**Kick-off: radio-controlled tracked slope mower**

A plant-rental firm wants a petrol mower on rubber tracks for road banks, dams and orchards, so that nobody has to walk or ride on the slope. Its customers hit stumps, drive into posts and leave machines out in the rain. The depots repair them with ordinary hand tools. We plan 300 a year at a factory cost of €6,500.

**Work**
- Climb and cross banks of up to 45 degrees. At least 3.5 km/h on the level.
- Cut at least 850 mm wide. Cutting height set by radio anywhere from 20 to 150 mm.
- Cross a 100 mm kerb with the cutter raised.
- Survive a blade strike on a hidden stump, with parts that the depot can replace.

**Fits into**
- The firm's trailers: 1,550 mm between the sides, 1,600 mm of bed, 400 kg fuelled.
- The engine that its workshops stock: a 22 hp vertical-shaft V-twin, 3,600 rpm, 44 N m, with four M10 holes on a 254 mm circle and a shaft of 1-1/8 x 4-5/16 inch.
- Any traction battery is 48 V, to suit the depots' chargers.

**Safety (ISO 5395)**
- Blade tips no faster than 96.5 m/s.
- The cutter's enclosure ends at least 3 mm below the blades at the sides and rear.
- Blades stop within 7 seconds of the command or of a lost signal. There is a stop button on the machine.

**Maker**
We are a steel fabricator with six people for welding and assembly. No single tool may cost more than €5,000, so anything that needs a costly mould or die is bought or designed out.

---

**The engine has to ride with the blades**

The cutting height moves through 130 mm and the engine has a vertical shaft. If the engine stands on the frame and only the deck moves, a belt to a spindle some 250 mm away runs up to 130 mm out of line, and it won't stay on. Behind the deck there is no room either. The deck is 835 mm long, the engine with its silencer about 570 and an electrics box 225, which makes 1,630 mm before any bumper, against 1,600 of trailer. So the engine stands on the deck, over the belts, and goes up and down with it.

That decides the travel drive. A mechanical or hydraulic drive would have to follow a moving engine with shafts or pressure hoses. Cables with loops of slack do it cheaply. The engine drives a 3 kW, 56 V generator by belt. Four 12 V batteries make the 48 V rail, and a brushless motor drives each track. A fifth battery starts the engine and works the lift.

**Cutting wide without fast tips**

One 850 mm rotor at 3,600 rpm has its tips at 160 m/s. Slowing it needs a reduction, and the rotor still takes the whole length of the deck. I use two rotors at engine speed. Their tips run on a radius of 242 mm: 377 rad/s x 0.242 m = 91 m/s. The spindles stand 232 mm to each side of the crankshaft, one 88 mm ahead of it and the other 88 mm behind. The centres are then 496 mm apart and two tip circles take 485, so the blades pass with 11 mm to spare, or about 9 when they swing, yet their paths overlap by about 20 mm. The cut is 2 x (232 + 242) = 948 mm.

Each rotor has its own cogged V-belt on equal pulleys, with a sprung jockey. After the generator's share, about 18 N m is left for each rotor, or 6.8 kW, and one XPB belt carries 12. A bought electric clutch-brake on the crankshaft drives both belts. It lets the engine start and charge with the blades still, and it brakes them when its current fails. Sliding a belt tight by hand would be cheaper, but can't answer a lost signal.

The blades swing on sleeves, so that a stump knocks them back. They are cranked, which keeps every bolt above the cutting edge. The deck's sides and rear end 7 mm below the blades. The front rim stops above them to let grass in, and a slit rubber skirt closes the gap.

**Climbing and holding at 45 degrees**

My budget is 305 kg, but the pieces add up to about 349 kg dry. I load everything with 355 kg, fuelled. The pull up the bank is 355 x 9.81 x sin 45 = 2,460 N. A sprocket with eight teeth at 72 mm pitch moves the track 576 mm a turn, which is an effective radius of 92 mm, so each side needs 113 N m, or 123 with 9% for track losses. A motor of 3.8 N m through 38:1 at 90% gives 130 N m. That leaves 6% in hand, too little while both losses are guesses. At 4,500 rpm the speed is 4.1 km/h, so the reduction can go up to 44:1, in a gearbox rated for 150 N m, if measured losses ask for it.

Motors inside the tracks would need special hubs. I buy two axle gearboxes with braked motors and bolt them into one axle with three flanged tubes. Half shafts run out to the sprockets. At a peak of 180 N m, the 21 mm core left beside the keyseat sees 16 x 180,000 / (π x 21³) = 99 MPa in shear. With 3 kN allowed for track pull, 61 mm outside the bearing, the 25 mm shaft bends at about 120 MPa. Together that is at most √(120² + 3 x 99²) = 209 MPa, and quenched and tempered 42CrMo4 yields at about 750. Fatigue at the sharp bearing shoulder is still to be worked out. The 6205 bearing sees some 3.7 kN against a dynamic rating of 14. The gearbox is ordered for the 180 N m peak. Holding on the bank takes 113 / 38 = 3 N m from each motor's brake, whose torque isn't specified yet.

Four rollers a side spread the weight. The last stands at y = 543 mm. With the centre of mass estimated at y = 144 and 290 mm up, the mower rears at atan(399/290) = 54 degrees dry, and I estimate 52 fuelled with the deck up. Sideways the tracks' outer edges give 67 degrees. The idlers sit high, 186 mm to the axle, so that a kerb meets a rising track.

**Lifting a deck with an engine on it**

A cross shaft joining both sides would run straight through the engine or the generator. So each side has its own actuator, which pushes a tie bar over two bell cranks, and links hang the deck from these. Potentiometers let the control hold back whichever actuator leads. Two upright rods in acetal sleeves take the side and stump loads; their bending at the lowest cut has to be calculated.

The loaded deck weighs up to 140 kg by my estimate. The linkage is hardest to push at the top, where the deck rises 1.7 mm for each millimetre of stroke. The springs on the rods carry only 65 N there: (1,373 - 65) x 1.7 / 2 = 1,110 N on each actuator, against 1,500 rated. At the lowest cut the springs carry about 450 N, so they help least where help is most wanted. I accept that, because longer springs would stand higher. A full stroke of 103 mm at 6 mm/s takes 17 seconds.

**A frame for a saw, a laser and a brake**

At 300 a year, with €5,000 for a tool, a pressed or cast frame is out. The rails are 50 mm square tube, 2.5 mm thick, in S235, mitred on the saw. Tubes welded through them keep bolts from crushing the walls. Legs lean out to track beams, which are channels folded from 3 mm S355. If one track carries everything across a 45 degree bank with a 2 g bump, the ground pushes both up and sideways with about 2.5 kN for each leg. At the leg's top these act on levers of 200 and 389 mm, in opposite senses: 2,500 x (389 - 200) / 5,300 mm³ = 89 MPa. S235 yields at 235, but in a skid turn the side push can reverse and the moments add. With the same 2.5 kN they would give 278 MPa, so the loads of that case must be found before release, and the legs made thicker if they stay that high.

The deck is 3 mm sheet with ribs and the engine stand is 5 mm, both laser-cut and folded. Holes that must line up after welding are drilled or reamed in jigs, and fits are masked from the powder coat. Sprockets, idlers and spindle housings are sand-cast, since a pattern is cheap. Each mower needs sixteen roller cups, 4,800 a year, which pays for a one-stroke drawing tool. Most pivots are turned sleeves clamped by bolts, running in bought lined bushes, so wear stays in small parts. The bumper is a bent tube on four bolts, and a bent one comes off without touching the frame.

**Wiring, assembly and repair**

The box behind the tank holds batteries, controller, relay board and fuses. Leads to the deck hang in loops long enough for the lowest cut. The stop button opens the supply to the coils: travel power drops, the track brakes close, the clutch brakes the blades and the ignition is earthed.

Only 7 degrees lie between the steepest bank allowed and the 52 at which the mower rears, and an operator at a distance can't judge them. So a two-axis tilt sensor sits on the track controller, and speed and steering reach that controller through the relay board. Past the set tilt the board halts tracks and blades, and then lets the mower go only back the way it came.

The frame is welded and coated first. The axle is bolted up aside, hung under the frame and shimmed, and the wheels follow. The tracks go on with the idlers back, and a screw then tensions them. The deck is built complete with engine and belts, and comes in from below. Tank, electrics and lift follow, then blade bars and bumper. Blades, belts and rollers all come off with spanners and hex keys, with the mower raised on stands.

**Check against the brief**

- Climb and cross 45 degrees: balance is met by calculation. The torque to climb straight up isn't shown, with 6% in hand on guessed losses. Grip on wet grass, turning on the bank and the engine's lubrication at that angle are to be tested. Grip takes a coefficient of tan 45 = 1.0, more than rubber lugs usually find on wet grass, so spikes or a winch must be added. The engine's maker must allow 45 degrees, or its oil pickup must change. Across such a bank the last fifth of the fuel can't be drawn. The generator alone should hold only about 2.7 km/h up such a bank; the batteries give the rest for short runs.
- Speed: met, 4.1 km/h.
- Cut: met, 948 mm. The tracks run outside it, so passes must overlap.
- Cutting height: met, 20 to 150 mm.
- Kerb: the clearance is met, with 143 mm under the raised deck. The climb is to be tested.
- Trailer: met, 1,396 mm over the roller axles and about 1,385 mm long. The mass is about 355 kg fuelled, inside 400, but the 349 kg dry is 14% over my own budget.
- Engine and 48 V: met, but a charging socket must be added.
- Tip speed: met, 92 m/s at 3,600 rpm, with a blade swung. The governor must keep even the unloaded engine below 3,780, where the tips reach 96.5. Enclosure: met, 7 mm below the blades.
- Blade stopping time, stump strikes, post impacts and rain: to be tested. The stop button is fitted.
- Depot repair: hand tools reach the wearing parts; times are to be tested.
- Cost and tooling: not costed. Prices, tool quotes and the six people's hours are due before release. Cut and folded sheet, sawn tube, bought drives and cheap patterns serve them.

The tilt sensor's setting is to be found by test, above 45 degrees and well before the mower rears at 52.

One more need is missed, and must be met before release: braking down a long bank. No resistor burns off braking power, so a long descent on full batteries needs care. The 48 V rail must get a switched brake resistor for 2,460 N x 1.14 m/s = 2.8 kW, which is 50 A at 56 V. Its place in moving air, clear of the tank, the batteries and dry grass, has to be worked out, and so have its switch, fuse and leads. The model has none of these.

design.py (build123d, millimetres) builds the pieces and their assembly, and ends with product, the parts list, where each made piece names the folder of its shop programs. Its other words: bodies: what moves as one, the first standing still; joins: how the copies of a body hold; joints: a tree, each at 0 in the pose drawn; stops: copies that meet at the end of a range; loops: pins that close a linkage; couples: gears, screws, belts and cables; springs: their two ends; cables: drawn only; order: each copy with the way it comes from, and how far; show: about six seconds of the product at work; bends: pressed aside as the other moves; yearly: how many are made in a year; spec: the ratings, loads, sizes and flows of such a product; drives: what moves each axis; tools: tool points with their payload. Part 1 of 5:

FILE: design.py
import functools
import math

from build123d import *


SIDES = (-1, 1)  # left and right, seen from the front
X, Y, Z = (1, 0, 0), (0, 1, 0), (0, 0, 1)
FORWARD, DOWN = (0, -1, 0), (0, 0, -1)


def sin(degrees):
    return math.sin(math.radians(degrees))


def cos(degrees):
    return math.cos(math.radians(degrees))


def tan(degrees):
    return math.tan(math.radians(degrees))


def polar(r, degrees, about=(0, 0)):
    return (about[0] + r * cos(degrees), about[1] + r * sin(degrees))


def ring(pitch_d, count, first=0):
    return [polar(pitch_d / 2, first + 360 * k / count) for k in range(count)]


CLEAR = {3: 3.4, 4: 4.5, 5: 5.5, 6: 6.6, 8: 9, 10: 11, 12: 13, 16: 17}  # clearance holes
WASHER = {8: (8.4, 16, 1.6), 10: (10.5, 20, 2), 12: (13, 24, 2.5), 20: (21, 37, 3)}  # ISO 7089
SPRING_WASHER = (10.5, 23, 2.5)  # DIN 6796, pressed flat
HEX = {4: (7, 2.8, 3.2, 5), 6: (10, 4, 5.2, 7), 8: (13, 5.3, 6.8, 9.2), 10: (16, 6.4, 8.4, 11.4), 12: (18, 7.5, 10.8, 14.4), 16: (24, 10, 14.8, 19.6), 20: (30, 12.5, 18, 24)}  # flats, head, nut, lock nut
CLINCH_HOLE, STANDOFF_HOLE, STANDOFF_L = 6.4, 4.2, 8
B6204, B6205 = (20, 28.6, 47, 14), (25, 33.6, 52, 15)  # bore, inner ring, outside, width
SHAFT_D, KEY_W, KEY_H, KEY_L, LONG_KEY_L, KEY_SEAT, KEY_TOP = 25, 8, 7, 28, 40, 4, 15.8  # DIN 6885
PRESS, SLIP = 0.01, 0.02  # on the diameter: M7 seats and k5 journals, each against a shoulder; g6 where a hub or ring slides on
TIGHT_R, EASY_R = (SHAFT_D + PRESS) / 2, (SHAFT_D - SLIP) / 2
END_TAP, END_TAP_L, END_DRILL_L = 10, 25, 30
END_WASHER_D, END_WASHER_HOLE, END_WASHER_T = 40, 11.5, 4
COLLAR_D, COLLAR_BORE, COLLAR_L = 32, 25.1, 15

# Frame
RAIL, RAIL_WALL, RAIL_R = 50, 2.5, 5
RAIL_X, RAIL_Z, FRONT_Y, REAR_Y, CORNER = 400, 414, -476, 415, 106
RAIL_IN, RAIL_OUT, RAIL_TOP = RAIL_X - RAIL / 2, RAIL_X + RAIL / 2, RAIL_Z + RAIL / 2
SIDE_Y = FRONT_Y + CORNER
LINER_WALL = 2.5  # tubes welded through the rails keep bolts from crushing them
LINER_D = {d: CLEAR[d] + 2 * LINER_WALL for d in (8, 10, 12)}
LEG_W, LEG_LEAN, LEG_YS, VENT_D = 40, 31, (-335, REAR_Y), 5
BUMPER_D, BUMPER_WALL, BUMPER_R, BUMPER_SWEEP = 40, 2.5, 100, 45
BUMPER_Y, BUMPER_Z, BUMPER_HALF, BUMPER_WING = -622, 409, 566, 166
ARM_X, ARM_W, ARM_H, ARM_WALL, ARM_R = 202, 40, 30, 2, 4
FOOT_W, FOOT_H, FOOT_T, FOOT_BOLTS = 122, 44, 6, 88
FOOT_Y = FRONT_Y - RAIL / 2
ARM_REACH = FOOT_Y - FOOT_T - BUMPER_Y
ARM_L = ARM_REACH - 15

# Undercarriage
TRACK_X, TRACK_W, CARCASS, LUG_H, CORD, LINKS = 600, 180, 16, 14, 6, 40  # 180 x 72 x 40
LUG = [(18, -20), (42, -20), (58, -8), (77, -8), (77, 16), (54, 16), (40, 10), (18, 10)]
WINDOW_W, WINDOW_L, HORN_X, HORN_H = 26, 40, 24, 22
ROLLER_R, ROLLER_Y, ROLLER_STEP, ROLLERS = 66, -333, 292, 4  # the last keeps the mower from rearing up to a bank of 52 degrees
ROLLER_Z = LUG_H + CARCASS + ROLLER_R
ROLLER_YS = [ROLLER_Y + k * ROLLER_STEP for k in range(ROLLERS)]
IDLER_R, IDLER_Y, IDLER_Z, IDLER_HALF, IDLER_RIM = 88, -487, 186, 30, 12
AXLE_Y, AXLE_Z = 626, 230
TEETH, ROOT_R, TIP_R, SPROCKET_T, SPROCKET_L = 8, 86, 99, 18, 48
TOOTH_LEAD = 2  # degrees off level: the teeth stand in the track's windows and bear on its cores, as when driving forward
BEAM_HALF, BEAM_T, BEAM_TOP, BEAM_FOOT, BEAM_FRONT, BEAM_REAR = 80, 3, 230, 68, -368, 504
BEAM_X = TRACK_X - BEAM_HALF
BEAM_TAIL = ROLLER_YS[-1] + 35  # the walls run on past the web, beside the sprocket
BULKHEAD_T, BULKHEAD_YS, BULKHEAD_FOOT, DOUBLER_T, DOUBLER_L, DOUBLER_FOOT = 3, (-259, REAR_Y), 82, 6, 100, 113  # inside the beam, at the legs
BRIDGE_W, BRIDGE_T = 20, 10
LEG_L = (BEAM_X - RAIL_X) / sin(LEG_LEAN)
HUB_D, HUB_BORE, HUB_STEP_D, HUB_STEP, HUB_HALF = 55, 43, 53, 30, 68
WHEEL_T, WHEEL_EDGE, WHEEL_BEND = 3, 61, 6
SPACER_D, SPACER_BORE = 28, 20.1
SPACER_L = BEAM_HALF - BEAM_T - HUB_HALF
AXLE_D, AXLE_THREAD, AXLE_END, AXLE_SLOT = 25, 16, 18, 20.4
FORK_T, FORK_WEB, FORK_L, FORK_BOLTS, FORK_BACK, FORK_ON = 5, 100, 325, (165, 265), 25, 10  # from the idler's axis
FORK_FOOT, FORK_END_T = 21, 6
FORK_HALF, FORK_TOP = IDLER_HALF + SPACER_L + FORK_T, BEAM_TOP - BEAM_T - IDLER_Z
JACK_GAP, JACK_T, JACK_L = 40, 8, 80
JACK_Y = IDLER_Y + FORK_L + JACK_GAP

# Track drives
GEAR_X, GEAR_HALF, GEAR_TILT, GEAR_FACE = 228, 76, 21, 32
COUNTER_AT, MOTOR_AT, FIRST_RATIO, GEAR_RATIO = 80, 150, 5.5, 38
MOTOR_D, MOTOR_L, MOTOR_SHAFT, MOTOR_BOLTS, MOTOR_FLANGE, MOTOR_SPIGOT = 108, 104, 14, 112, 8, 60
MOTOR_REACH, BRAKE_L = 17, 22  # the motor comes out between gear case and cheek
FLANGE_D, FLANGE_T, FLANGE_HOLE, FLANGE_BOLTS = 92, 10, 36, 74
PILOT_D, PILOT_L, PILOT_SEAT_D, PILOT_SEAT_L, SHIM_T = 41.96, 4, 42, 5, 1  # the pilots line the carrier up with the gearbox
AXLE_TUBE_D, TUBE_WALL = 50, 3
CHEEK_T, SHELF_Z, SHELF_END, LIP_L, LIP_H = 4, 294, 622, 42, 12
AXLE_TUBE_L = BEAM_X - CHEEK_T - SHIM_T - GEAR_X - GEAR_HALF - 2 * FLANGE_T
MIDDLE_TUBE_L = 2 * (GEAR_X - GEAR_HALF - FLANGE_T)
CARRIER_T, CARRIER_D, CARRIER_L, CARRIER_SEAT = 12, 62, 32, 11  # outer bearing housing
HALF_SHAFT_D, HALF_SHAFT_X, HALF_SHAFT_PLUG = 30, GEAR_X + 14, 48
SPROCKET_X = TRACK_X + SPROCKET_T / 2
HALF_SHAFT_STEP, HALF_SHAFT_L = BEAM_X + CARRIER_SEAT - HALF_SHAFT_X, SPROCKET_X - 1 - HALF_SHAFT_X
HALF_SHAFT_KEYS = (HALF_SHAFT_PLUG / 2, HALF_SHAFT_L - SPROCKET_L / 2)

# Deck and cutters
DECK_Z, DECK_T, DECK_HALF, DECK_SIDE, DECK_FLAT = 215, 3, 490, 107, 476
NOSE_Y, NOSE_R, NOSE_ANGLE, NOSE_H = -450, 650, 46, 72  # what hangs of the skirt below the rim is too short to fold into the blades
TAIL_Y, TAIL_R, TAIL_H = 385, 1300, DECK_SIDE - DECK_T  # like the sides, it ends 7 below the blades, where ISO 5395 asks for 3
RIB_T, RIB_Y, RIB_H, ROD_RIB_X, ROD_RIB_H, ROOT_GAP = 4, 162, 32, 24, 25, 0.5  # under the deck
SKIRT_T, SKIRT_H, SKIRT_SLITS, SKIRT_SLIT = 4, 104, (-31, -18.6, -6.2, 6.2, 18.6, 31), 3
STRIP_T, STRIP_H, SKIRT_TOP, SKIRT_BOLTS, SKIRT_STEP = 3, 26, 2, 20, 4.66
SKIRT_BOLT_Z = -SKIRT_TOP - STRIP_H / 2
SKIRT_ANGLES = [(k - (SKIRT_BOLTS - 1) / 2) * SKIRT_STEP for k in range(SKIRT_BOLTS)]
CUT_LOW, CUT_HIGH, BLADE_Z = 20, 150, 115
SPINDLE_X, SPINDLE_Y = 232, -88
HOUSING_FLANGE, HOUSING_T, HOUSING_D, HOUSING_L, HOUSING_BORE, HOUSING_BOLTS = 116, 12, 66, 60, 46, 92
BLADE_T, BLADE_HALF, BLADE_PIVOT, BLADE_HOLE, BLADE_EDGE, BLADE_BEVEL, BLADE_BEND = 5, 26, 120, 21, 66, 30, 13
BLADE_DROP, BLADE_KNEE, BLADE_SLOPE = 14, 28, 25  # cranked, so that every bolt runs above the cutting edge
BLADE_TIP, WING_L, WING_BACK, WING_ANGLE = 121, 40, 10, 25  # the wing stays inside the tip's circle however the blade swings
BAR_T, BAR_R, BAR_FLATS = 10, 34, 20
BAR_Z = BLADE_Z + BLADE_DROP + BLADE_T + 0.5 - DECK_Z
STAND_H, STAND_HALF, STAND_T, STAND_FRONT, STAND_REAR, STAND_HOLE = 75, 140, 5, -192, 345, 120
WINDOW_Y0, WINDOW_Y1, WINDOW_H = -140, 160, 55  # for the right belt
ENGINE_BOLTS, ENGINE_Z = 254, DECK_Z + STAND_H
CRANK_D, CRANK_SHOULDER, CRANK_END, CRANK_KEY, CRANK_KEY_TOP, CRANK_BOLT = 28.575, -4, -109.5, 6.35, 17.3, 11.11  # engine shaft 1-1/8 x 4-5/16 inch, 1/4 inch key, 7/16-20 UNF

# Belt drive, heights from the deck's top
SPB = dict(w=16.3, depth=17.5, angle=34, belt_h=13, edge=12.5, pitch=19)  # grooves to ISO 4183
SPZ = dict(w=9.7, depth=11, angle=38, belt_h=8, edge=8, pitch=12)
PULLEY_D, PULLEY_Z, PULLEY_L, PULLEY_BOSS, PULLEY_HOLES, PULLEY_HOLE_D = 147, 10, 44, 45, 74, 25  # datum 140: one XPB belt carries 12 kW at 3600 rpm
BELT_ZS = [PULLEY_Z + SPB["edge"] + k * SPB["pitch"] for k in range(2)]  # left and right
SPINDLE_KEY = PULLEY_Z + PULLEY_L / 2
SMALL_PULLEY_D, GENERATOR_PULLEY_L, CRANK_PULLEY_L = 104, 35, 2 * SPZ["edge"]  # datum 100: one XPZ belt carries 4.5 kW
CLUTCH_TOP, CLUTCH_FOOT, CLUTCH_TAB_R, CLUTCH_TAB_W, CLUTCH_TAB_T = STAND_H + CRANK_SHOULDER - CRANK_PULLEY_L, -37, 66, 20, 4
CLUTCH_HOLE, PAN_T, PAN_DEPTH, PAN_FOOT = 184, 2, 52, 22  # with the pan off, a belt passes between clutch and deck
PAN_SCREWS = [(a * 50, b * (CLUTCH_HOLE / 2 + PAN_FOOT - 7)) for a in SIDES for b in SIDES]
JOCKEY_D, JOCKEY_W, JOCKEY_HUB_L, JOCKEY_BOLT = 119, 21, 18.5, 10
TENSIONER_AT, TENSIONER_ANGLE, TENSIONER_L, TENSIONER_TAIL, TENSIONER_T = (243, 100), 196, 120, 54, 10  # the right one, on the slack side
TENSIONER_RANGE, TENSIONER_STOP_R = [-12, 18], 36  # takes up 30 of belt, or gives 30 to slip it off
TENSIONER_ZS, BOSS_D, HOOK_HOLE = (41, 23), 32, 6.8  # the left arm lies over its belt, the right one under
JOCKEY_AT, HOOK_AT = polar(TENSIONER_L, TENSIONER_ANGLE, TENSIONER_AT), polar(-TENSIONER_TAIL, TENSIONER_ANGLE, TENSIONER_AT)
STOP_AT, ANCHOR_Y, ANCHOR_T, ANCHOR_HOLE = polar(TENSIONER_STOP_R, TENSIONER_ANGLE - 90, TENSIONER_AT), -23, 5, 6
PULL_D, PULL_WIRE, PULL_COILS, PULL_FREE, PULL_L = 28, 4, 15.75, 108, HOOK_AT[1] - ANCHOR_Y  # crossed hooks; 360 N, which keeps 150 N in the belt's slack side
GENERATOR_Y, GENERATOR_D, GENERATOR_H, GENERATOR_FOOT, GENERATOR_BACK, GENERATOR_ON = 262, 130, 150, 8, 15, 12
GENERATOR_EARS = [(a * 76, b * 55) for a in SIDES for b in SIDES]
HOOD_T, HOOD_H, HOOD_END, HOOD_Y0, HOOD_Y1, HOOD_FOOT, HOOD_SCREW_X = 1.5, 75, 313.5, -170, 164, 22, 235
HOOD_SCREWS = [(HOOD_SCREW_X, HOOD_Y0 - HOOD_FOOT + 9), (HOOD_SCREW_X, HOOD_Y1 + HOOD_FOOT - 9)]
END_GUARD_HALF, END_GUARD_FOOT = STAND_HALF - 12, HOOD_FOOT + 2
END_GUARD_SCREWS = [(s * 60, HOOD_FOOT - 7) for s in SIDES]
LEAD_Y, LEAD_Z, LEAD_D, LEAD_HOLE = 220, 20, 5, 12  # the clutch's lead leaves the stand on the left

# Engine, about the crankshaft from its mounting face
VEE, CYLINDER_ZS, ROCKER_AT, ROCKER_END = 41, {-1: 117, 1: 97}, 270, 320
CASE_H, SHROUD_TOP, RING_R, GRILLE_R = 175, 300, 128, 110
ROCKER_SCREWS = [(a * 61, b * 40) for a in SIDES for b in SIDES]
CLEANER_HALF, CLEANER_Y0, CLEANER_Y1, CLEANER_Z, LID_Z, LID_TOP, KNOB_X, KNOB_Y = 116, -338, -205, 187, 259, 296, 85, -274
SILENCER_Y, SILENCER_Z, SILENCER_D, SILENCER_HALF = -368, -24, 84, 160
GUARD_T, GUARD_HALF, GUARD_Y, GUARD_TOP, GUARD_FOOT, GUARD_BACK, GUARD_BEVEL = 1.5, 172, -420, 28, -68, -325, 32
GUARD_SLOTS, GUARD_STEP, GUARD_SLOT, GUARD_SCREW_X, GUARD_SCREW_Z = 29, 11, 5, 116, -14

# Lift
LIFT_X, PIVOT_YS, CRANK_T, CRANK_UP, CRANK_OUT, CRANK_LEAN, CRANK_DROP = 431, (-205, 190), 10, 104, 150, 12, 21
LINK_T, LINK_L, LINK_R, LINK_BOLT, LUG_AHEAD = 10, 125, 13, 10, 85
CRANK_TOP, CRANK_TIP = polar(CRANK_UP, 90 + CRANK_LEAN), polar(CRANK_OUT, -CRANK_DROP)
LINK_X = LIFT_X + CRANK_T / 2 + 0.5 + LINK_T / 2
BIG_BUSH, SMALL_BUSH = (20, 23), (14, 16)  # wrapped bushes, ISO 3547
TIE_HALF, TIE_T, TIE_TOP, TIE_FOOT, TIE_END = 15, 3, 17, -13, 17
TIE_L, TIE_Y, TIE_Z = PIVOT_YS[1] - PIVOT_YS[0], PIVOT_YS[0] + CRANK_TOP[0], RAIL_Z + CRANK_TOP[1]
RAM_Z, RAM_PIN_Y, RAM_EYE_Y, RAM_PIN, EAR_T, POST_T = 597, 350, 3, 10.2, 5, 12
RAM_L, RAM_ROD, RAM_TUBE, RAM_HEAD, RAM_NOSE, RAM_PISTON = RAM_PIN_Y - RAM_EYE_Y, 28, 40, 105, 192, 135
ROD_X, ROD_D, ROD_TOP, ROD_THREAD = 331, 25, 648, 20
ROD_BASE_T, ROD_BASE_W, ROD_BASE_L, ROD_BASE_BOLT, ROD_SPIGOT_D, ROD_SPIGOT_L = 10, 56, 132, 50, 20, 7  # each rod is welded to its base
ROD_SET = 2  # slots in the deck line each rod up with its guide
GUIDE_T, GUIDE_TOP, GUIDE_FOOT, GUIDE_REACH, GUIDE_HALF, GUIDE_BOLT = 4, 456, 346, 288, 55, 36
SLEEVE_D, SLEEVE_BORE, SLEEVE_HEAD, SLEEVE_HEAD_T = 35, 25.4, 44, 4
SPRING_D, SPRING_WIRE, SPRING_COILS, SPRING_FREE = 35, 3, 17, 245
SPRING_Z = GUIDE_TOP + SLEEVE_HEAD_T
SPRING_L = ROD_TOP - SPRING_Z
HAND_X, HAND_Y, HAND_Z, HAND_T, HAND_LEAN, HAND_SWING, HAND_L, HAND_BOLT = 385, -222, 574, 6, 45, 30, 104, 26
HAND_LEVERS = ((8, 1), (19, -1))  # place across the case, and lean to the front or the rear


def hanger_z(turn):
    """Height of the deck's link pins when the cranks have turned up by so many degrees."""
    y, z = polar(CRANK_OUT, turn - CRANK_DROP)
    return RAIL_Z + z - math.sqrt(LINK_L**2 - (y - LUG_AHEAD) ** 2)


def ram_travel(cut):
    """How far the actuators run out from the drawn pose for a cutting height."""
    low, high = -55, 20
    while high - low > 0.001:
        turn = (low + high) / 2
        low, high = (turn, high) if hanger_z(turn) - hanger_z(0) < cut - BLADE_Z else (low, turn)
    y, z = polar(CRANK_UP, 90 + CRANK_LEAN + turn)
    return round(math.hypot(RAM_L - y + CRANK_TOP[0], z - CRANK_TOP[1]) - RAM_L, 1)


LUG_Z, RAM_IN, RAM_OUT = hanger_z(0), ram_travel(CUT_LOW), ram_travel(CUT_HIGH)

# Tank
TANK_HALF, TANK_DEPTH, TANK_H, TANK_Y, TANK_T, TANK_FLOOR_T = 300, 70, 178, 387, 1.5, 3
TANK_Z, TANK_BOLT_X, TANK_BOLT_Y, TAP_X, TAP_Y = RAIL_TOP + TANK_FLOOR_T, 316, 408, 278, 370
DIAMOND_STEP, DIAMOND_W, DIAMOND_H, BEAD_W, BEAD_H = 85, 70, 55, 12, 2
NECK_D, NECK_BORE, NECK_H, CAP_D, FUEL_HOSE = 48, 40, 26, 68, 10
TEE_AT = (0, TAP_Y, 346)  # joins both ends of the tank, which then runs down to 5% across 30 degrees and 20% across 45

# Control box
BOX_HALF, BOX_FRONT, BOX_REAR, BOX_TOP, BOX_FOOT, BOX_FLAT, BOX_SLOPE = 410, REAR_Y + RAIL / 2, 665, 548, 315, 520, 25
BOX_KNEE = BOX_TOP - (BOX_REAR - BOX_FLAT) * tan(BOX_SLOPE)
COVER_T, TRAY_T, TRAY_Z, COVER_SCREW_X, COVER_LOW_Z, COVER_HIGH_Z = 1.5, 2, 364, 360, 330, 533
TRAY_HALF = BOX_HALF - CHEEK_T
GASKET_W, GASKET_T, GASKET_GAP = 8, 3, 2  # foam under the cover, squeezed by a third
PANEL = Plane((0, (BOX_FLAT + BOX_REAR) / 2, (BOX_TOP + BOX_KNEE) / 2), X, (0, sin(BOX_SLOPE), cos(BOX_SLOPE))).offset(COVER_T)
BUTTON_XS, BUTTON_HOLE, METER_X, METER_W, METER_H = [-29 - 73 * k for k in range(5)], 22.3, 77, 58, 28
PLATE_X, PLATE_UP, PLATE_W, PLATE_H, PLATE_T = 270, 8, 244, 100, 0.5
GROMMET_X, HIGH_Z, LOW_Z, GROMMET_HOLE = 383, 498, 460, 30
GROMMETS = [(-GROMMET_X, HIGH_Z), (GROMMET_X, HIGH_Z), (-GROMMET_X, LOW_Z)]
DRIVE_LEADS = {"motor": (12, -5, 0), "sensors": (7, 7, 6), "actuator": (7, 7, -6)}  # diameter, and place in the grommet
ENGINE_LEADS = {
    name: (d, *at) for (name, d), at in zip(
        (("sensor", 4), ("loom", 5), ("charge", 7), ("starter", 7), ("regulator", 4), ("earth", 7), ("return", 7), ("clutch", LEAD_D)), [*ring(20, 7, 90), (0, 0)])
}
GENERATOR_LOOP = [(75, 325, -35), (120, 290, -115), (160, 275, -115)]  # x and z count from the grommet; the loops give slack for the lowest cut
LEAD_LOOPS = {**dict.fromkeys(("charge", "return", "sensor"), GENERATOR_LOOP), "starter": [(58, 335, -25), (75, 270, -140), (90, 225, -140)], "clutch": [(50, 320, -5), (50, 200, -75), (70, 195, -135)]}
DRAIN_D, DRAINS = 6, [(s * 392, 548) for s in SIDES]
VENT_W, VENT_STEP, VENT_YS, VENT_TOP, VENTS = 5, 10, (458, 504), 534, 4  # 10 cm2 under the lid on each side let the batteries' gas out
FAN_AT, FAN_W, FAN_T, FAN_BORE = (600, 438), 80, 25, 76  # blows in through the left cheek, over the controller and out through the right one
FAN_SCREWS = [(a * 35.75, b * 35.75) for a in SIDES for b in SIDES]
BATTERY, STARTER_BATTERY, STRAP_T, STRAP_FOOT = (181, 77, 170), (150, 87, 105), 1.5, 22
RETAINER_T = 2.5  # the traction batteries lean on the retainer when the mower climbs
PAD_W, PAD_T, PAD_GAP, RETAINER_SET, EAR_Z = 16, 8, 6, 3, 50  # foam, buffers and slots take up the batteries' tolerance
BATTERY_Y = BOX_FRONT + TRAY_T + BATTERY[1] / 2
BATTERY_XS = [(k - 1.5) * BATTERY[0] for k in range(4)]
BAY_Y, STARTER_X, CONTROLLER_X, BOARD_X = 606, 295, 80, -116
UNITS = {  # x, height, and the terminals (diameter, x, y) on top
    "Contactor": (-226, 66, {"out": (8, 0, -16), "in": (8, 0, 16), "coil": (6, 15, 0)}),
    "Starter solenoid": (-275, 54, {"out": (8, -16, -8), "in": (8, 16, -8), "coil": (6, 0, 14)}),
    "Fuse box": (-312, 30, {"engine": (5, -6, -18), "board": (5, 6, -18), "in": (5, 0, 18)}),
    "Generator fuse": (-339, 30, {"in": (5, 0, -15), "out": (5, 0, 15)}),  # MIDI fuses have 30 between their studs
    "Main fuse": (-366, 30, {"in": (5, 0, -15), "out": (5, 0, 15)}),
}
BOARD_W, BOARD_H, BOARD_T, BOARD_Z = 160, 96, 1.6, TRAY_Z - TRAY_T + STANDOFF_L
BOARD_HOLES = [*[(a * (BOARD_W / 2 - 5), b * (BOARD_H / 2 - 5)) for a in SIDES for b in SIDES], (-10, 22)]
SOCKETS = {  # keyed headers on the board
    "engine": (-62, -38), "solenoid": (-44, -38), "contactor": (-26, -38), "clutch": (-8, -38), "left lift": (15, -38), "right lift": (41, -38), "supply": (68, -28),
    "fan": (-60, 41), "power": (-44, 41), "start": (-30, 41), "halt": (-16, 41), "stop": (0, 41), "receiver": (48, 41),
    "tilt": (62, -8), "drive": (62, 14),
}
RETAINER_SCREWS = [(x, BATTERY[1] / 2 + STRAP_FOOT - 6) for x in (-180, 0, 180)]
STRAP_SCREWS = [(s * (STARTER_BATTERY[0] / 2 + PAD_GAP + STRAP_FOOT - 7), 0) for s in SIDES]
CONTROLLER_SCREWS, UNIT_SCREWS, UNIT_FOOT = [(a * 103, b * 38) for a in SIDES for b in SIDES], [(0, s * 36) for s in SIDES], 3
TRAY_SCREWS = [
    *[(x, BATTERY_Y + y, RETAINER_T) for x, y in RETAINER_SCREWS],
    *[(STARTER_X + x, BAY_Y + y, STRAP_T) for x, y in STRAP_SCREWS],
    *[(CONTROLLER_X + x, BAY_Y + y, UNIT_FOOT) for x, y in CONTROLLER_SCREWS],
    *[(at + x, BAY_Y + y, UNIT_FOOT) for at, *_ in UNITS.values() for x, y in UNIT_SCREWS],
]


# ---------------------------------------------------------------- sketches

TOP, SIDE, BACK = Plane.XY, Plane.YZ, Plane((0, 0, 0), (-1, 0, 0), Y)
FRONT = Plane.XZ
CUT, KEEP = Mode.SUBTRACT, Mode.INTERSECT


def outline(corners):
    """A face from corners (x, y) or (x, y, radius)."""
    points, runs = [Vector(c[0], c[1]) for c in corners], []
    for k, p in enumerate(points):
        r = corners[k][2] if len(corners[k]) > 2 else 0
        a, b = (points[k - 1] - p).normalized(), (points[(k + 1) % len(points)] - p).normalized()
        half = a.get_angle(b) / 2
        runs.append([p + a * (r / tan(half)), p + (a + b).normalized() * (r / sin(half) - r), p + b * (r / tan(half))] if r else [p])
    edges = []
    for run, following in zip(runs, runs[1:] + runs[:1]):
        if len(run) > 1:
            edges.append(Edge.make_three_point_arc(*run))
        if (run[-1] - following[0]).length > 1e-5:
            edges.append(Edge.make_line(run[-1], following[0]))
    return Face(Wire(edges))


def rect(x0, x1, y0, y1, r=0):
    return outline([(x0, y0, r), (x1, y0, r), (x1, y1, r), (x0, y1, r)])


def centred(w, h, r=0):
    return rect(-w / 2, w / 2, -h / 2, h / 2, r)


def disc(d, at=(0, 0)):
    return Face(Wire.make_circle(d / 2, Plane((*at, 0))))


def discs(d, places):
    return [disc(d, at) for at in places]


def hexagon(flats):
    return outline(ring(flats / cos(30), 6))


def tangents(circles):
    """For circles (x, y, r) in anticlockwise order: the angles at which a band round them arrives at and leaves each."""
    leave = [math.degrees(math.atan2(b[1] - a[1], b[0] - a[0]) - math.acos((a[2] - b[2]) / math.dist(a[:2], b[:2]))) for a, b in zip(circles, circles[1:] + circles[:1])]
    return [(leave[k - 1], leave[k - 1] + (leave[k] - leave[k - 1]) % 360) for k in range(len(circles))]


def wrap(circles, grow=0):
    """The face inside a band round circles (x, y, r)."""
    arcs = [[Vector(*polar(c[2] + grow, a, c)) for a in (a0, (a0 + a1) / 2, a1)] for c, (a0, a1) in zip(circles, tangents(circles))]
    return Face(Wire([e for arc, following in zip(arcs, arcs[1:] + arcs[:1]) for e in (Edge.make_three_point_arc(*arc), Edge.make_line(arc[2], following[0]))]))


def slot(w, a, b):
    return wrap([(*a, w / 2), (*b, w / 2)])


def folded(points, t, r):
    """Section of folded sheet: points trace one face, the metal lies to their left, r is the inside radius."""
    ways = [(Vector(*b) - Vector(*a)).normalized() for a, b in zip(points, points[1:])]
    near, far = [], []
    for p, a, b in zip(points, ways[:1] + ways, ways + ways[-1:]):
        turn, shift = a.cross(b).Z, Vector(-a.Y - b.Y, a.X + b.X) * (t / (1 + a.dot(b)))
        radii = (0, 0) if abs(turn) < 1e-6 else (r + t, r) if turn > 0 else (r, r + t)
        near.append((*p, radii[0]))
        far.append((p[0] + shift.X, p[1] + shift.Y, radii[1]))
    return outline(near + far[::-1])


def section(profile):
    """Half section (radius, z) of a round piece."""
    return Plane.XZ * outline(profile)


def mirrored(half):
    """A profile from its half at positive z."""
    return [*half, *[(p[0], -p[1], *p[2:]) for p in reversed(half)]]


def between(plane, faces, a, b):
    """The arguments that extrude faces, drawn on a plane, from a to b along its normal."""
    return dict(to_extrude=[plane.offset(a) * f for f in (faces if isinstance(faces, list) else [faces])], amount=abs(b - a), dir=plane.z_dir * math.copysign(1, b - a))


def facing(at, way, across=None):
    """A plane at a point, with its normal along a way."""
    return Plane(at, across or (Y if abs(way[0]) > 0.99 else X if abs(way[0]) < 1e-9 else Vector(Z).cross(Vector(way))), way)


def box_tube(w, h, wall, r):
    return Face(centred(w, h, r).outer_wire(), [centred(w - 2 * wall, h - 2 * wall, r - wall).outer_wire()])


def annulus(d, bore):
    return Face(disc(d).outer_wire(), [disc(bore).outer_wire()])


def bore_with_keyway(d, w, top):
    return [disc(d), rect(0, top, -w / 2, w / 2)]


def keyseat(z, w=KEY_W, length=KEY_L):
    """A key's outline on a shaft along z, seen from +x."""
    return slot(w, (0, z - (length - w) / 2), (0, z + (length - w) / 2))


def end_hole(z, way):
    """The tapped hole in a shaft's end at z, from its floor to its mouth."""
    core = (END_TAP - 1.5) / 2
    return [(r, z - way * depth) for r, depth in ((0, END_DRILL_L + core / tan(70)), (core, END_DRILL_L), (core, END_TAP_L), (END_TAP / 2, END_TAP_L), (END_TAP / 2, 0))]


def threaded_end(d, pitch, shoulder, tip, relief=True):
    """Relief or run-out, thread and chamfer, from a shoulder to the tip."""
    way, root = math.copysign(1, tip - shoulder), d / 2 - 0.75 * pitch
    start = [(root, shoulder), (root, shoulder + way * 2 * pitch), (d / 2, shoulder + way * 2 * pitch)] if relief else [(d / 2, shoulder)]
    return [*start, (d / 2, tip - way * 0.75 * pitch), (root, tip)]


# ---------------------------------------------------------------- frame


def mitred_tube(length, start, end, w=RAIL, across=(), upright=()):
    """Rectangular tube along x, mitred in plan; holes (x, z, d) across it and (x, y, d) upright."""
    with BuildPart() as p:
        extrude(**between(SIDE, box_tube(w, RAIL, RAIL_WALL, RAIL_R), -2 * RAIL, length + 2 * RAIL))
        plan = outline([(-w * tan(start), -w), (length - w * tan(end), -w), (length + w * tan(end), w), (w * tan(start), w)])
        extrude(**between(TOP, plan, -RAIL, RAIL), mode=KEEP)
        for plane, holes in ((FRONT, across), (TOP, upright)):
            if holes:
                extrude(**between(plane, [disc(d, at) for *at, d in holes], -RAIL, RAIL), mode=CUT)
    return p.part


RAILS = {
    "side": dict(length=REAR_Y - SIDE_Y, start=22.5, end=-45, across=[*[(y - SIDE_Y, 0, LINER_D[12]) for y in PIVOT_YS], *[(s * GUIDE_BOLT - SIDE_Y, 0, LINER_D[8]) for s in SIDES]]),
    "corner": dict(length=CORNER / cos(45), start=22.5, end=-22.5),
    "front": dict(length=2 * (RAIL_X - CORNER), start=22.5, end=-22.5, across=[(RAIL_X - CORNER + s * ARM_X + k * FOOT_BOLTS / 2, BUMPER_Z - RAIL_Z, LINER_D[10]) for s in SIDES for k in SIDES]),
    "rear": dict(length=2 * RAIL_X, start=45, end=-45, upright=[(RAIL_X + s * TANK_BOLT_X, REAR_Y - TANK_BOLT_Y, LINER_D[8]) for s in SIDES]),
    "leg": dict(length=LEG_L, start=LEG_LEAN, end=LEG_LEAN - 90, w=LEG_W, upright=[(round(LEG_L) - 40, 0, VENT_D)]),  # vent
}


def make_side_rail():
    return mitred_tube(**RAILS["side"])


def make_corner_rail():
    return mitred_tube(**RAILS["corner"])


def make_front_rail():
    return mitred_tube(**RAILS["front"])


def make_rear_rail():
    return mitred_tube(**RAILS["rear"])


def make_leg():
    return mitred_tube(**RAILS["leg"])


def rail_liner(bolt):
    with BuildPart() as p:
        extrude(**between(TOP, annulus(LINER_D[bolt], CLEAR[bolt]), 0, RAIL))
    return p.part


def make_small_liner():
    return rail_liner(8)


def make_bumper_liner():
    return rail_liner(10)


def make_pivot_liner():
    return rail_liner(12)


def make_track_beam():
    """Channel, open downward; origin on the rollers' axle line."""
    top, foot = BEAM_TOP - ROLLER_Z, BEAM_FOOT - ROLLER_Z
    with BuildPart() as p:
        extrude(**between(BACK, folded([(BEAM_HALF, foot), (BEAM_HALF, top), (-BEAM_HALF, top), (-BEAM_HALF, foot)], BEAM_T, BEAM_T), BEAM_FRONT, BEAM_TAIL))
        side = outline([(BEAM_FRONT, top + 1), (BEAM_FRONT, top - 30), (ROLLER_Y - 22, foot, 8), (BEAM_TAIL, foot, 14), (BEAM_TAIL, 40, 14), (BEAM_REAR, top - 20, 6), (BEAM_REAR, top + 1)])
        extrude(**between(SIDE, side, -TRACK_W, TRACK_W), mode=KEEP)
        axle_slots = [slot(AXLE_SLOT, (y, (B6204[0] - AXLE_SLOT) / 2), (y, foot - 5)) for y in ROLLER_YS]
        spanner_window = rect(JACK_Y + JACK_T + 2, JACK_Y + JACK_L, top - 80, top - 14, 8)
        extrude(**between(SIDE, [*axle_slots, spanner_window], -TRACK_W, TRACK_W), mode=CUT)
        extrude(**between(TOP, [slot(CLEAR[12], (0, IDLER_Y + y - FORK_ON), (0, IDLER_Y + y + FORK_BACK)) for y in FORK_BOLTS], 0, top), mode=CUT)
    return p.part


def web_plate(half, foot, top, bend):
    """Fills a channel whose inside is 2 x half wide, clear of its bends."""
    side = [(half - ROOT_GAP, foot), (half - ROOT_GAP, top - bend - 1), (half - ROOT_GAP - bend - 1, top)]
    return outline([*side, *[(-x, z) for x, z in reversed(side)]])


def make_jack_lug():
    """A bulkhead in the beam; takes the 2 kN of the tension screw"""
    with BuildPart() as p:
        extrude(**between(BACK, web_plate(BEAM_HALF - BEAM_T, -18, FORK_TOP, BEAM_T), 0, JACK_T))
        extrude(**between(BACK, disc(CLEAR[12]), 0, JACK_T), mode=CUT)
    return p.part


def make_beam_bulkhead():
    """Keeps the beam's section square at a leg, and lets the idler fork through; origin on the rollers' axle line"""
    top, gate = BEAM_TOP - BEAM_T - ROLLER_Z, IDLER_Z - FORK_FOOT - 2 - ROLLER_Z
    with BuildPart() as p:
        extrude(**between(BACK, web_plate(BEAM_HALF - BEAM_T, BULKHEAD_FOOT - ROLLER_Z, top, BEAM_T), 0, BULKHEAD_T))
        extrude(**between(BACK, rect(-FORK_HALF - 2, FORK_HALF + 2, gate, top + 5, 3), 0, BULKHEAD_T), mode=CUT)
    return p.part


def make_beam_doubler():
    """Backs the beam's wall under a front leg, and is welded in its slot behind the leg's toe; origin on the floor, at the bulkhead"""
    toe = RAIL_Z - RAIL / 2 - LEG_L * cos(LEG_LEAN) - LEG_W / 2 / sin(LEG_LEAN)
    with BuildPart() as p:
        extrude(**between(TOP, rect(-DOUBLER_L, -ROOT_GAP, DOUBLER_FOOT, BEAM_TOP - 2 * BEAM_T - 1, 5), -DOUBLER_T / 2, DOUBLER_T / 2))
        extrude(**between(TOP, slot(14, (18 - DOUBLER_L, toe), (LEG_YS[0] + RAIL / 2 - BULKHEAD_YS[0], toe)), -DOUBLER_T, DOUBLER_T), mode=CUT)
    return p.part


def make_beam_bridge():
    """Welded all round across the front edge of the beam's web, where the idler fork bears"""
    with BuildPart() as p:
        extrude(**between(TOP, centred(2 * (BEAM_HALF - 2 * BEAM_T), BRIDGE_W, 2), 0, BRIDGE_T))
    return p.part


def box_line(inset, r=0):
    """The control box seen from the side, so far inside its cover, from the tray's floor over the top to the front."""
    knee, ridge = BOX_KNEE - inset * tan(45 - BOX_SLOPE / 2), BOX_FLAT - inset * tan(BOX_SLOPE / 2)
    return [(BOX_REAR - inset, TRAY_Z), (BOX_REAR - inset, knee, r), (ridge, BOX_TOP - inset, r), (BOX_FRONT, BOX_TOP - inset, r)]


def make_right_cheek():
    """Side of the control box, shelf and axle plate in one; origin on the drive axle, on the face that meets the beam."""
    def yz(corners):
        return outline([(c[0] - AXLE_Y, c[1] - AXLE_Z, *c[2:]) for c in corners])

    box_x, shelf, nose = BOX_HALF - BEAM_X, SHELF_Z - AXLE_Z, 50
    with BuildPart() as p:
        extrude(**between(FRONT, folded([(0, -80), (0, shelf), (box_x, shelf), (box_x, BOX_TOP - AXLE_Z)], CHEEK_T, CHEEK_T), -nose, AXLE_Y - BOX_FRONT))
        side = yz([(BOX_FRONT, AXLE_Z - 80, 6), (BEAM_REAR, AXLE_Z - 80, 40), (AXLE_Y + nose, AXLE_Z - nose, 42), (AXLE_Y + nose, AXLE_Z + nose, 42), (SHELF_END, AXLE_Z + nose, 2),
                   (SHELF_END, BOX_FOOT, 2), (BOX_REAR, BOX_FOOT, 2), (BOX_REAR, TRAY_Z), *box_line(GASKET_GAP)])
        extrude(**between(SIDE, side, box_x - 10, 10), mode=KEEP)
        extrude(**between(SIDE, [disc(PILOT_SEAT_D + 2), *discs(CLEAR[8] + 1, ring(FLANGE_BOLTS, 4, 45))], -10, 0), mode=CUT)  # the axle lines itself up, and is only clamped here
        vents = [slot(VENT_W, *[(y, VENT_TOP - k * VENT_STEP) for y in VENT_YS]) for k in range(VENTS)]
        for z in range(-3 * VENT_STEP, 4 * VENT_STEP, VENT_STEP):
            half = round(math.sqrt((FAN_BORE / 2 - VENT_W / 2) ** 2 - z**2))
            vents.append(Pos(FAN_AT) * slot(VENT_W, (-half, z), (half, z)))
        extrude(**between(SIDE, [Pos(-AXLE_Y, -AXLE_Z) * vent for vent in vents], box_x - CHEEK_T, box_x), mode=CUT)
    return p.part


def make_left_cheek():
    right = make_right_cheek()
    with BuildPart() as p:
        add(right.mirror(Plane.YZ))
        extrude(**between(SIDE, discs(CLEAR[4], [(FAN_AT[0] - AXLE_Y + y, FAN_AT[1] - AXLE_Z + z) for y, z in FAN_SCREWS]), BEAM_X - BOX_HALF, BEAM_X - TRAY_HALF), mode=CUT)
    return p.part


def make_shelf_lip():
    """Stands on the rear edge of a shelf."""
    with BuildPart() as p:
        extrude(**between(TOP, outline([(-LIP_L / 2, 0), (LIP_L / 2, 0), (LIP_L / 2, LIP_H, 2), (-LIP_L / 2, LIP_H, 2)]), 0, CHEEK_T))
    return p.part


def make_actuator_post():
    """Origin on the actuator's rear pin."""
    foot, rail = RAIL_Z + 5 - RAM_Z, RAIL_TOP - RAM_Z
    with BuildPart() as p:
        extrude(**between(TOP, outline([(-14, foot, 4), (72, foot, 4), (72, rail, 20), (10, 14, 14), (-14, 14, 14)]), -POST_T / 2, POST_T / 2))
        Hole(RAM_PIN / 2)
    return p.part


def make_control_post():
    """Origin on the hand levers' pivot."""
    foot = RAIL_TOP - HAND_Z
    with BuildPart() as p:
        extrude(**between(TOP, outline([(-25, foot), (25, foot), (25, -50, 8), (38, -32, 8), (38, 0, 8), (-38, 0, 8), (-38, -32, 8), (-25, -50, 8)]), -HAND_T, 0))
        with Locations([(s * HAND_BOLT, -14) for s in SIDES]):
            Hole(CLEAR[6] / 2)
    return p.part


def make_bumper():
    corners = [(s * (BUMPER_HALF + k * BUMPER_WING * cos(BUMPER_SWEEP)), k * BUMPER_WING * sin(BUMPER_SWEEP)) for s, k in ((-1, 1), (-1, 0), (1, 0), (1, 1))]
    with BuildPart() as p:
        with BuildLine() as path:
            FilletPolyline(corners, radius=BUMPER_R)
        sweep(facing(path.line @ 0, tuple(path.line % 0)) * annulus(BUMPER_D, BUMPER_D - 2 * BUMPER_WALL), path.line)
    return p.part


def make_bumper_arm():
    with BuildPart() as p:
        extrude(**between(SIDE, box_tube(ARM_H, ARM_W, ARM_WALL, ARM_R), 0, ARM_L))
        with Locations((ARM_REACH, 0)):
            Hole(BUMPER_D / 2)  # coped to the bumper
    return p.part


def make_bumper_foot():
    with BuildPart() as p:
        extrude(**between(TOP, centred(FOOT_W, FOOT_H, 10), 0, FOOT_T))
        with GridLocations(FOOT_BOLTS, 0, 2, 1):
            Hole(CLEAR[10] / 2)
        Hole(VENT_D)  # vents the arm
    return p.part


# ---------------------------------------------------------------- undercarriage


def seat(bearing, face, way):
    """A bearing seat from its shoulder to its chamfered mouth at z = face."""
    r = (bearing[2] - PRESS) / 2
    return [(r, face - way * bearing[3]), (r, face - way * 0.6), (r + 0.6, face)]


def axle_profile(hub_half, wall):
    """Shoulders between the bearings, journals into the walls, threaded ends."""
    journal, shoulder = (B6204[0] - SLIP) / 2, hub_half - B6204[3]
    return mirrored([(AXLE_D / 2, shoulder), (journal, shoulder), (journal, wall - 1.5), (journal - 0.5, wall - 1), *threaded_end(AXLE_THREAD, 2, wall - 1, wall + AXLE_END, relief=False), (0, wall + AXLE_END)])


ROLLER_HUB = mirrored([(HUB_BORE / 2, HUB_HALF - B6204[3]), *seat(B6204, HUB_HALF, 1), (HUB_STEP_D / 2 - 0.6, HUB_HALF), (HUB_STEP_D / 2, HUB_HALF - 0.6), (HUB_STEP_D / 2, HUB_STEP), (HUB_D / 2, HUB_STEP)])
WHEEL_BACK = [(HUB_STEP_D / 2 + 0.1, HUB_STEP), (38, HUB_STEP), (ROLLER_R, HUB_STEP + 9), (ROLLER_R, WHEEL_EDGE)]
IDLER_WEB = [(33, 30), (34, 5, 4), (IDLER_R - 11, 5, 4), (IDLER_R - 10, IDLER_RIM, 1.5)]
IDLER = mirrored([(HUB_BORE / 2, IDLER_HALF - B6204[3]), *seat(B6204, IDLER_HALF, 1), *IDLER_WEB, (IDLER_R, IDLER_RIM)])
ROLLER_AXLE, IDLER_AXLE = axle_profile(HUB_HALF, BEAM_HALF), axle_profile(IDLER_HALF, FORK_HALF)


def tube_profile(d, bore, length, c=0.4):
    return [(bore / 2, 0), (d / 2 - c, 0), (d / 2, c), (d / 2, length - c), (d / 2 - c, length), (bore / 2, length)]


def turned(profile):
    with BuildPart() as p:
        revolve(section(profile), Axis.Z)
    return p.part


def make_roller_hub():
    return turned(ROLLER_HUB)


def make_roller_wheel():
    """A drawn cup; two, back to back on a hub, straddle the track's guide horns."""
    with BuildPart() as p:
        revolve(Plane.XZ * folded(WHEEL_BACK, WHEEL_T, WHEEL_BEND), Axis.Z)
    return p.part


def make_roller_axle():
    return turned(ROLLER_AXLE)


def make_idler_axle():
    return turned(IDLER_AXLE)


def make_axle_spacer():
    return turned(tube_profile(SPACER_D, SPACER_BORE, SPACER_L))


def make_idler():
    """Runs between the guide horns"""
    return turned(IDLER)


def make_idler_fork():
    """Slides under the beam's web to tension the track; origin on the idler's axis"""
    nose = FORK_FOOT
    with BuildPart() as p:
        extrude(**between(BACK, folded([(FORK_HALF, -nose), (FORK_HALF, FORK_TOP), (-FORK_HALF, FORK_TOP), (-FORK_HALF, -nose)], FORK_T, FORK_T), FORK_WEB, FORK_L - FORK_END_T))
        arm = outline([(-nose, -nose, 14), (FORK_WEB + 1, -nose), (FORK_WEB + 1, nose), (-nose, nose, 14)])
        for s in SIDES:
            extrude(**between(SIDE, arm, s * FORK_HALF, s * (FORK_HALF - FORK_T)))
        extrude(**between(SIDE, slot(AXLE_SLOT, ((B6204[0] - AXLE_SLOT) / 2, 0), (-nose - 5, 0)), -FORK_HALF, FORK_HALF), mode=CUT)
        extrude(**between(TOP, discs(CLEAR[12], [(0, y) for y in FORK_BOLTS]), 0, FORK_TOP), mode=CUT)
    return p.part


def make_fork_end():
    """Closes the fork for the tension screw to push on"""
    with BuildPart() as p:
        extrude(**between(TOP, rect(2 - FORK_HALF, FORK_HALF - 2, -FORK_FOOT, FORK_TOP - 2, 8), 0, FORK_END_T))
    return p.part


def sprocket_blank(hub):
    """The cast sprocket, flat side down, round a hub of the given profile"""
    def teeth(draft):
        flank = ((ROOT_R, -22.5, 0), (ROOT_R, -11, 6), (TIP_R, -4, 3), (TIP_R, 4, 3), (ROOT_R, 11, 6))
        return outline([(*polar(r - draft, a + k * 360 / TEETH), blend) for k in range(TEETH) for r, a, blend in flank[1:]])

    with BuildPart() as p:
        loft([teeth(0), TOP.offset(SPROCKET_T) * teeth(1)], ruled=True)
        revolve(section([(26, SPROCKET_T + 1), (26.5, 10, 4), (72, 10, 4), (73, SPROCKET_T + 1)]), Axis.Z, mode=CUT)
        revolve(section(hub), Axis.Z)
        with PolarLocations(49, 5):
            Cone(16, 17, SPROCKET_T, align=(Align.CENTER, Align.CENTER, Align.MIN), mode=CUT)
    return p.part


SPROCKET_HUB = [(0, 0), (26.5, 0), (26.5, 14), (25, SPROCKET_L), (0, SPROCKET_L)]
SPROCKET_BORE = [(0, 0), (SHAFT_D / 2, 0), (SHAFT_D / 2, SPROCKET_L - 0.6), (SHAFT_D / 2 + 0.6, SPROCKET_L), (0, SPROCKET_L)]

def make_sprocket():
    with BuildPart() as p:
        add(sprocket_blank(SPROCKET_HUB))
        revolve(section(SPROCKET_BORE), Axis.Z, mode=CUT)
        extrude(**between(TOP, rect(0, KEY_TOP, -KEY_W / 2, KEY_W / 2), 0, SPROCKET_L), mode=CUT)
    return p.part


# ---------------------------------------------------------------- drive axle


def make_axle_tube():
    with BuildPart() as p:
        extrude(**between(TOP, annulus(AXLE_TUBE_D, AXLE_TUBE_D - 2 * TUBE_WALL), 0, AXLE_TUBE_L))
    return p.part


def make_middle_tube():
    with BuildPart() as p:
        extrude(**between(TOP, annulus(AXLE_TUBE_D, AXLE_TUBE_D - 2 * TUBE_WALL), 0, MIDDLE_TUBE_L))
    return p.part


AXLE_FLANGE = [(FLANGE_HOLE / 2, PILOT_SEAT_L), (PILOT_SEAT_D / 2, PILOT_SEAT_L), (PILOT_SEAT_D / 2, 0.5), (PILOT_SEAT_D / 2 + 0.5, 0), (FLANGE_D / 2, 0), (FLANGE_D / 2, FLANGE_T), (FLANGE_HOLE / 2, FLANGE_T)]


def make_axle_flange():
    """Faced and bored at z = 0 once it is welded to its tube."""
    with BuildPart() as p:
        revolve(section(AXLE_FLANGE), Axis.Z)
        with PolarLocations(FLANGE_BOLTS / 2, 4, 45):
            Hole(CLEAR[8] / 2)
    return p.part


def make_axle_shim():
    """As many as fill the gap between the axle and the welded cheeks, as a rule one a side"""
    with BuildPart() as p:
        extrude(**between(TOP, annulus(FLANGE_D, PILOT_SEAT_D + 1), 0, SHIM_T))
        with PolarLocations(FLANGE_BOLTS / 2, 4, 45):
            Hole(CLEAR[8] / 2)
    return p.part


CLIP_Z, CLIP_GROOVE_D, CLIP_GROOVE_W, CLIP_T = CARRIER_SEAT + B6205[3], 55, 2.15, 2  # DIN 472 52 x 2
CARRIER_BORE, CARRIER_PILOT = B6205[2] - PRESS, CHEEK_T + SHIM_T + PILOT_L
BEARING_CARRIER = [
    (17, -CARRIER_PILOT), (PILOT_D / 2 - 0.5, -CARRIER_PILOT), (PILOT_D / 2, 0.5 - CARRIER_PILOT), (PILOT_D / 2, 0), (FLANGE_D / 2 - 0.6, 0), (FLANGE_D / 2, 0.6), (FLANGE_D / 2, CARRIER_T - 0.6), (FLANGE_D / 2 - 0.6, CARRIER_T),
    (CARRIER_D / 2, CARRIER_T), (CARRIER_D / 2, CARRIER_L - 1), (CARRIER_D / 2 - 1, CARRIER_L), (CARRIER_BORE / 2 + 0.6, CARRIER_L), (CARRIER_BORE / 2, CARRIER_L - 0.6),
    (CARRIER_BORE / 2, CLIP_Z + CLIP_GROOVE_W), (CLIP_GROOVE_D / 2, CLIP_Z + CLIP_GROOVE_W), (CLIP_GROOVE_D / 2, CLIP_Z), (CARRIER_BORE / 2, CLIP_Z),
    (CARRIER_BORE / 2, CARRIER_SEAT), (HOUSING_BORE / 2, CARRIER_SEAT), (HOUSING_BORE / 2, CARRIER_SEAT - 4), (17, CARRIER_SEAT - 4),
]
HALF_SHAFT = [
    (0, 0), (EASY_R - 1, 0), (EASY_R, 1), (EASY_R, HALF_SHAFT_PLUG), (HALF_SHAFT_D / 2 - 1, HALF_SHAFT_PLUG), (HALF_SHAFT_D / 2, HALF_SHAFT_PLUG + 3),
    (HALF_SHAFT_D / 2, HALF_SHAFT_STEP), (TIGHT_R, HALF_SHAFT_STEP), (TIGHT_R, HALF_SHAFT_STEP + B6205[3]), (EASY_R, HALF_SHAFT_STEP + B6205[3] + 2),
    (EASY_R, HALF_SHAFT_L - 1), (EASY_R - 1, HALF_SHAFT_L), *end_hole(HALF_SHAFT_L, 1)[::-1],
]


def make_bearing_carrier():
    """Holds the half shaft's outer bearing"""
    with BuildPart() as p:
        revolve(section(BEARING_CARRIER), Axis.Z)
        with PolarLocations(FLANGE_BOLTS / 2, 4, 45):
            Hole(8 / 2)
    return p.part


def make_half_shaft():
    with BuildPart() as p:
        revolve(section(HALF_SHAFT), Axis.Z)
        extrude(**between(SIDE, [keyseat(z, length=LONG_KEY_L) for z in HALF_SHAFT_KEYS], SHAFT_D / 2 - KEY_SEAT, SHAFT_D), mode=CUT)
    return p.part


def make_shaft_collar():
    return turned(tube_profile(COLLAR_D, COLLAR_BORE, COLLAR_L))


def make_end_washer():
    with BuildPart() as p:
        extrude(**between(TOP, annulus(END_WASHER_D, END_WASHER_HOLE), 0, END_WASHER_T))
    return p.part


# ---------------------------------------------------------------- deck

HALVES = [Rot(0, 0, 90 - 90 * s) for s in SIDES]  # the left cutter's drive is the right one's, turned about the crankshaft
NOSE_CENTRE, TAIL_CENTRE = NOSE_Y + NOSE_R, TAIL_Y - TAIL_R


def make_deck():
    """Origin on the crankshaft's axis, in the top face."""
    front, rear = NOSE_CENTRE - math.sqrt(NOSE_R**2 - DECK_FLAT**2), TAIL_CENTRE + math.sqrt(TAIL_R**2 - DECK_FLAT**2)
    with BuildPart() as p:
        extrude(**between(BACK, folded([(DECK_HALF, -DECK_SIDE), (DECK_HALF, 0), (-DECK_HALF, 0), (-DECK_HALF, -DECK_SIDE)], DECK_T, DECK_T), front, rear))
        with BuildSketch(Plane.XY.offset(-DECK_T)):
            for apex, chord in ((NOSE_Y, front), (TAIL_Y, rear)):
                with BuildLine():
                    ThreePointArc((-DECK_FLAT, chord), (0, apex), (DECK_FLAT, chord))
                    Line((-DECK_FLAT, chord), (DECK_FLAT, chord))
                make_face()
        extrude(amount=DECK_T, dir=Z)
        half = [
            disc(COLLAR_D + 4, (SPINDLE_X, SPINDLE_Y)), *discs(CLEAR[10], [(SPINDLE_X + x, SPINDLE_Y + y) for x, y in ring(HOUSING_BOLTS, 4, 45)]),
            disc(CLEAR[10], TENSIONER_AT), disc(CLEAR[12], STOP_AT), *discs(CLINCH_HOLE, HOOD_SCREWS),
            *[slot(CLEAR[10], (ROD_X - ROD_SET, s * ROD_BASE_BOLT), (ROD_X + ROD_SET, s * ROD_BASE_BOLT)) for s in SIDES],
        ]
        holes = [disc(CLUTCH_HOLE), *discs(32, [(0, GENERATOR_Y), *ring(ENGINE_BOLTS, 4, 45)])]  # the small ones for the socket
        holes += [*[turn * hole for turn in HALVES for hole in half], *discs(CLINCH_HOLE, [*PAN_SCREWS, *[(x, STAND_REAR + y) for x, y in END_GUARD_SCREWS]])]
        extrude(**between(TOP, holes, -DECK_T, 0), mode=CUT)
    return p.part


def make_cross_rib():
    """Carries the engine stand across to the deck's sides"""
    with BuildPart() as p:
        extrude(**between(TOP, web_plate(DECK_HALF - DECK_T, -RIB_H, 0, DECK_T), -RIB_T / 2, RIB_T / 2))
    return p.part


def make_rod_rib():
    """Two, between the cross ribs, hold a guide rod upright when the deck meets a stump"""
    half = RIB_Y - RIB_T / 2 - ROOT_GAP
    with BuildPart() as p:
        extrude(**between(TOP, rect(-half, half, -ROD_RIB_H, 0), -RIB_T / 2, RIB_T / 2))
    return p.part


def radial(r, angle, z=0):
    """A plane that looks outward from a rolled strip whose middle lies at -y of the origin."""
    return facing((r * sin(angle), -r * cos(angle), z), (sin(angle), -cos(angle), 0), (cos(angle), sin(angle), 0))


def rolled_strip(r, t, top, h, angle, holes=(), notches=()):
    """A strip rolled to inside radius r about the origin, with bolt holes and notches at angles from its middle."""
    with BuildPart() as p:
        revolve(Plane((0, 0, 0), (-sin(angle), -cos(angle), 0), (-cos(angle), sin(angle), 0)) * rect(r, r + t, top - h, top), Axis.Z, 2 * angle)
        for a in holes:
            extrude(**between(radial(r, a, SKIRT_BOLT_Z), disc(CLEAR[6]), -1, t + 1), mode=CUT)
        for a, notch in notches:
            extrude(**between(radial(r, a), notch, -6, t + 1), mode=CUT)
    return p.part


HEM = -SKIRT_TOP - SKIRT_H
HALF_SLIT = [(SKIRT_SLIT / 2, -SKIRT_TOP - STRIP_H - 2, SKIRT_SLIT / 2), (SKIRT_SLIT / 2, HEM + 14, 20), (SKIRT_SLIT / 2 + 12, HEM - 1)]
SKIRT_NOTCHES = [
    *[(a, outline([*[(-c[0], *c[1:]) for c in HALF_SLIT], *HALF_SLIT[::-1]])) for a in SKIRT_SLITS],
    *[(s * NOSE_ANGLE, outline([(-s * 60, HEM - 1), (s, HEM - 1), (s, HEM + 50), (-s * 4, HEM + 4, 40)])) for s in SIDES],
]


def rim(r, h, **more):
    """A rim runs into both of the deck's sides, with its corners cut off for their bends."""
    angle, corner = math.degrees(math.asin((DECK_HALF - DECK_T - ROOT_GAP) / r)), 2 * DECK_T
    notches = [(s * angle, outline([(-s * (corner + 1), 1 - DECK_T), (s, 1 - DECK_T), (s, -DECK_T - corner - 1)][::s])) for s in SIDES]
    return dict(r=r - DECK_T, t=DECK_T, top=-DECK_T, h=h, angle=angle, notches=notches, **more)


STRIPS = {
    "nose": rim(NOSE_R, NOSE_H, holes=SKIRT_ANGLES),
    "tail": rim(TAIL_R, TAIL_H),
    "skirt": dict(r=NOSE_R, t=SKIRT_T, top=-SKIRT_TOP, h=SKIRT_H, angle=NOSE_ANGLE, holes=SKIRT_ANGLES, notches=SKIRT_NOTCHES),
    "clamp": dict(r=NOSE_R + SKIRT_T, t=STRIP_T, top=-SKIRT_TOP, h=STRIP_H, angle=NOSE_ANGLE, holes=SKIRT_ANGLES),
}


def make_front_rim():
    return rolled_strip(**STRIPS["nose"])


def make_rear_rim():
    return rolled_strip(**STRIPS["tail"])


def make_skirt():
    """One rubber strip, slit into seven flaps that hang side by side instead of overlapping"""
    return rolled_strip(**STRIPS["skirt"])


def make_clamp_strip():
    return rolled_strip(**STRIPS["clamp"])
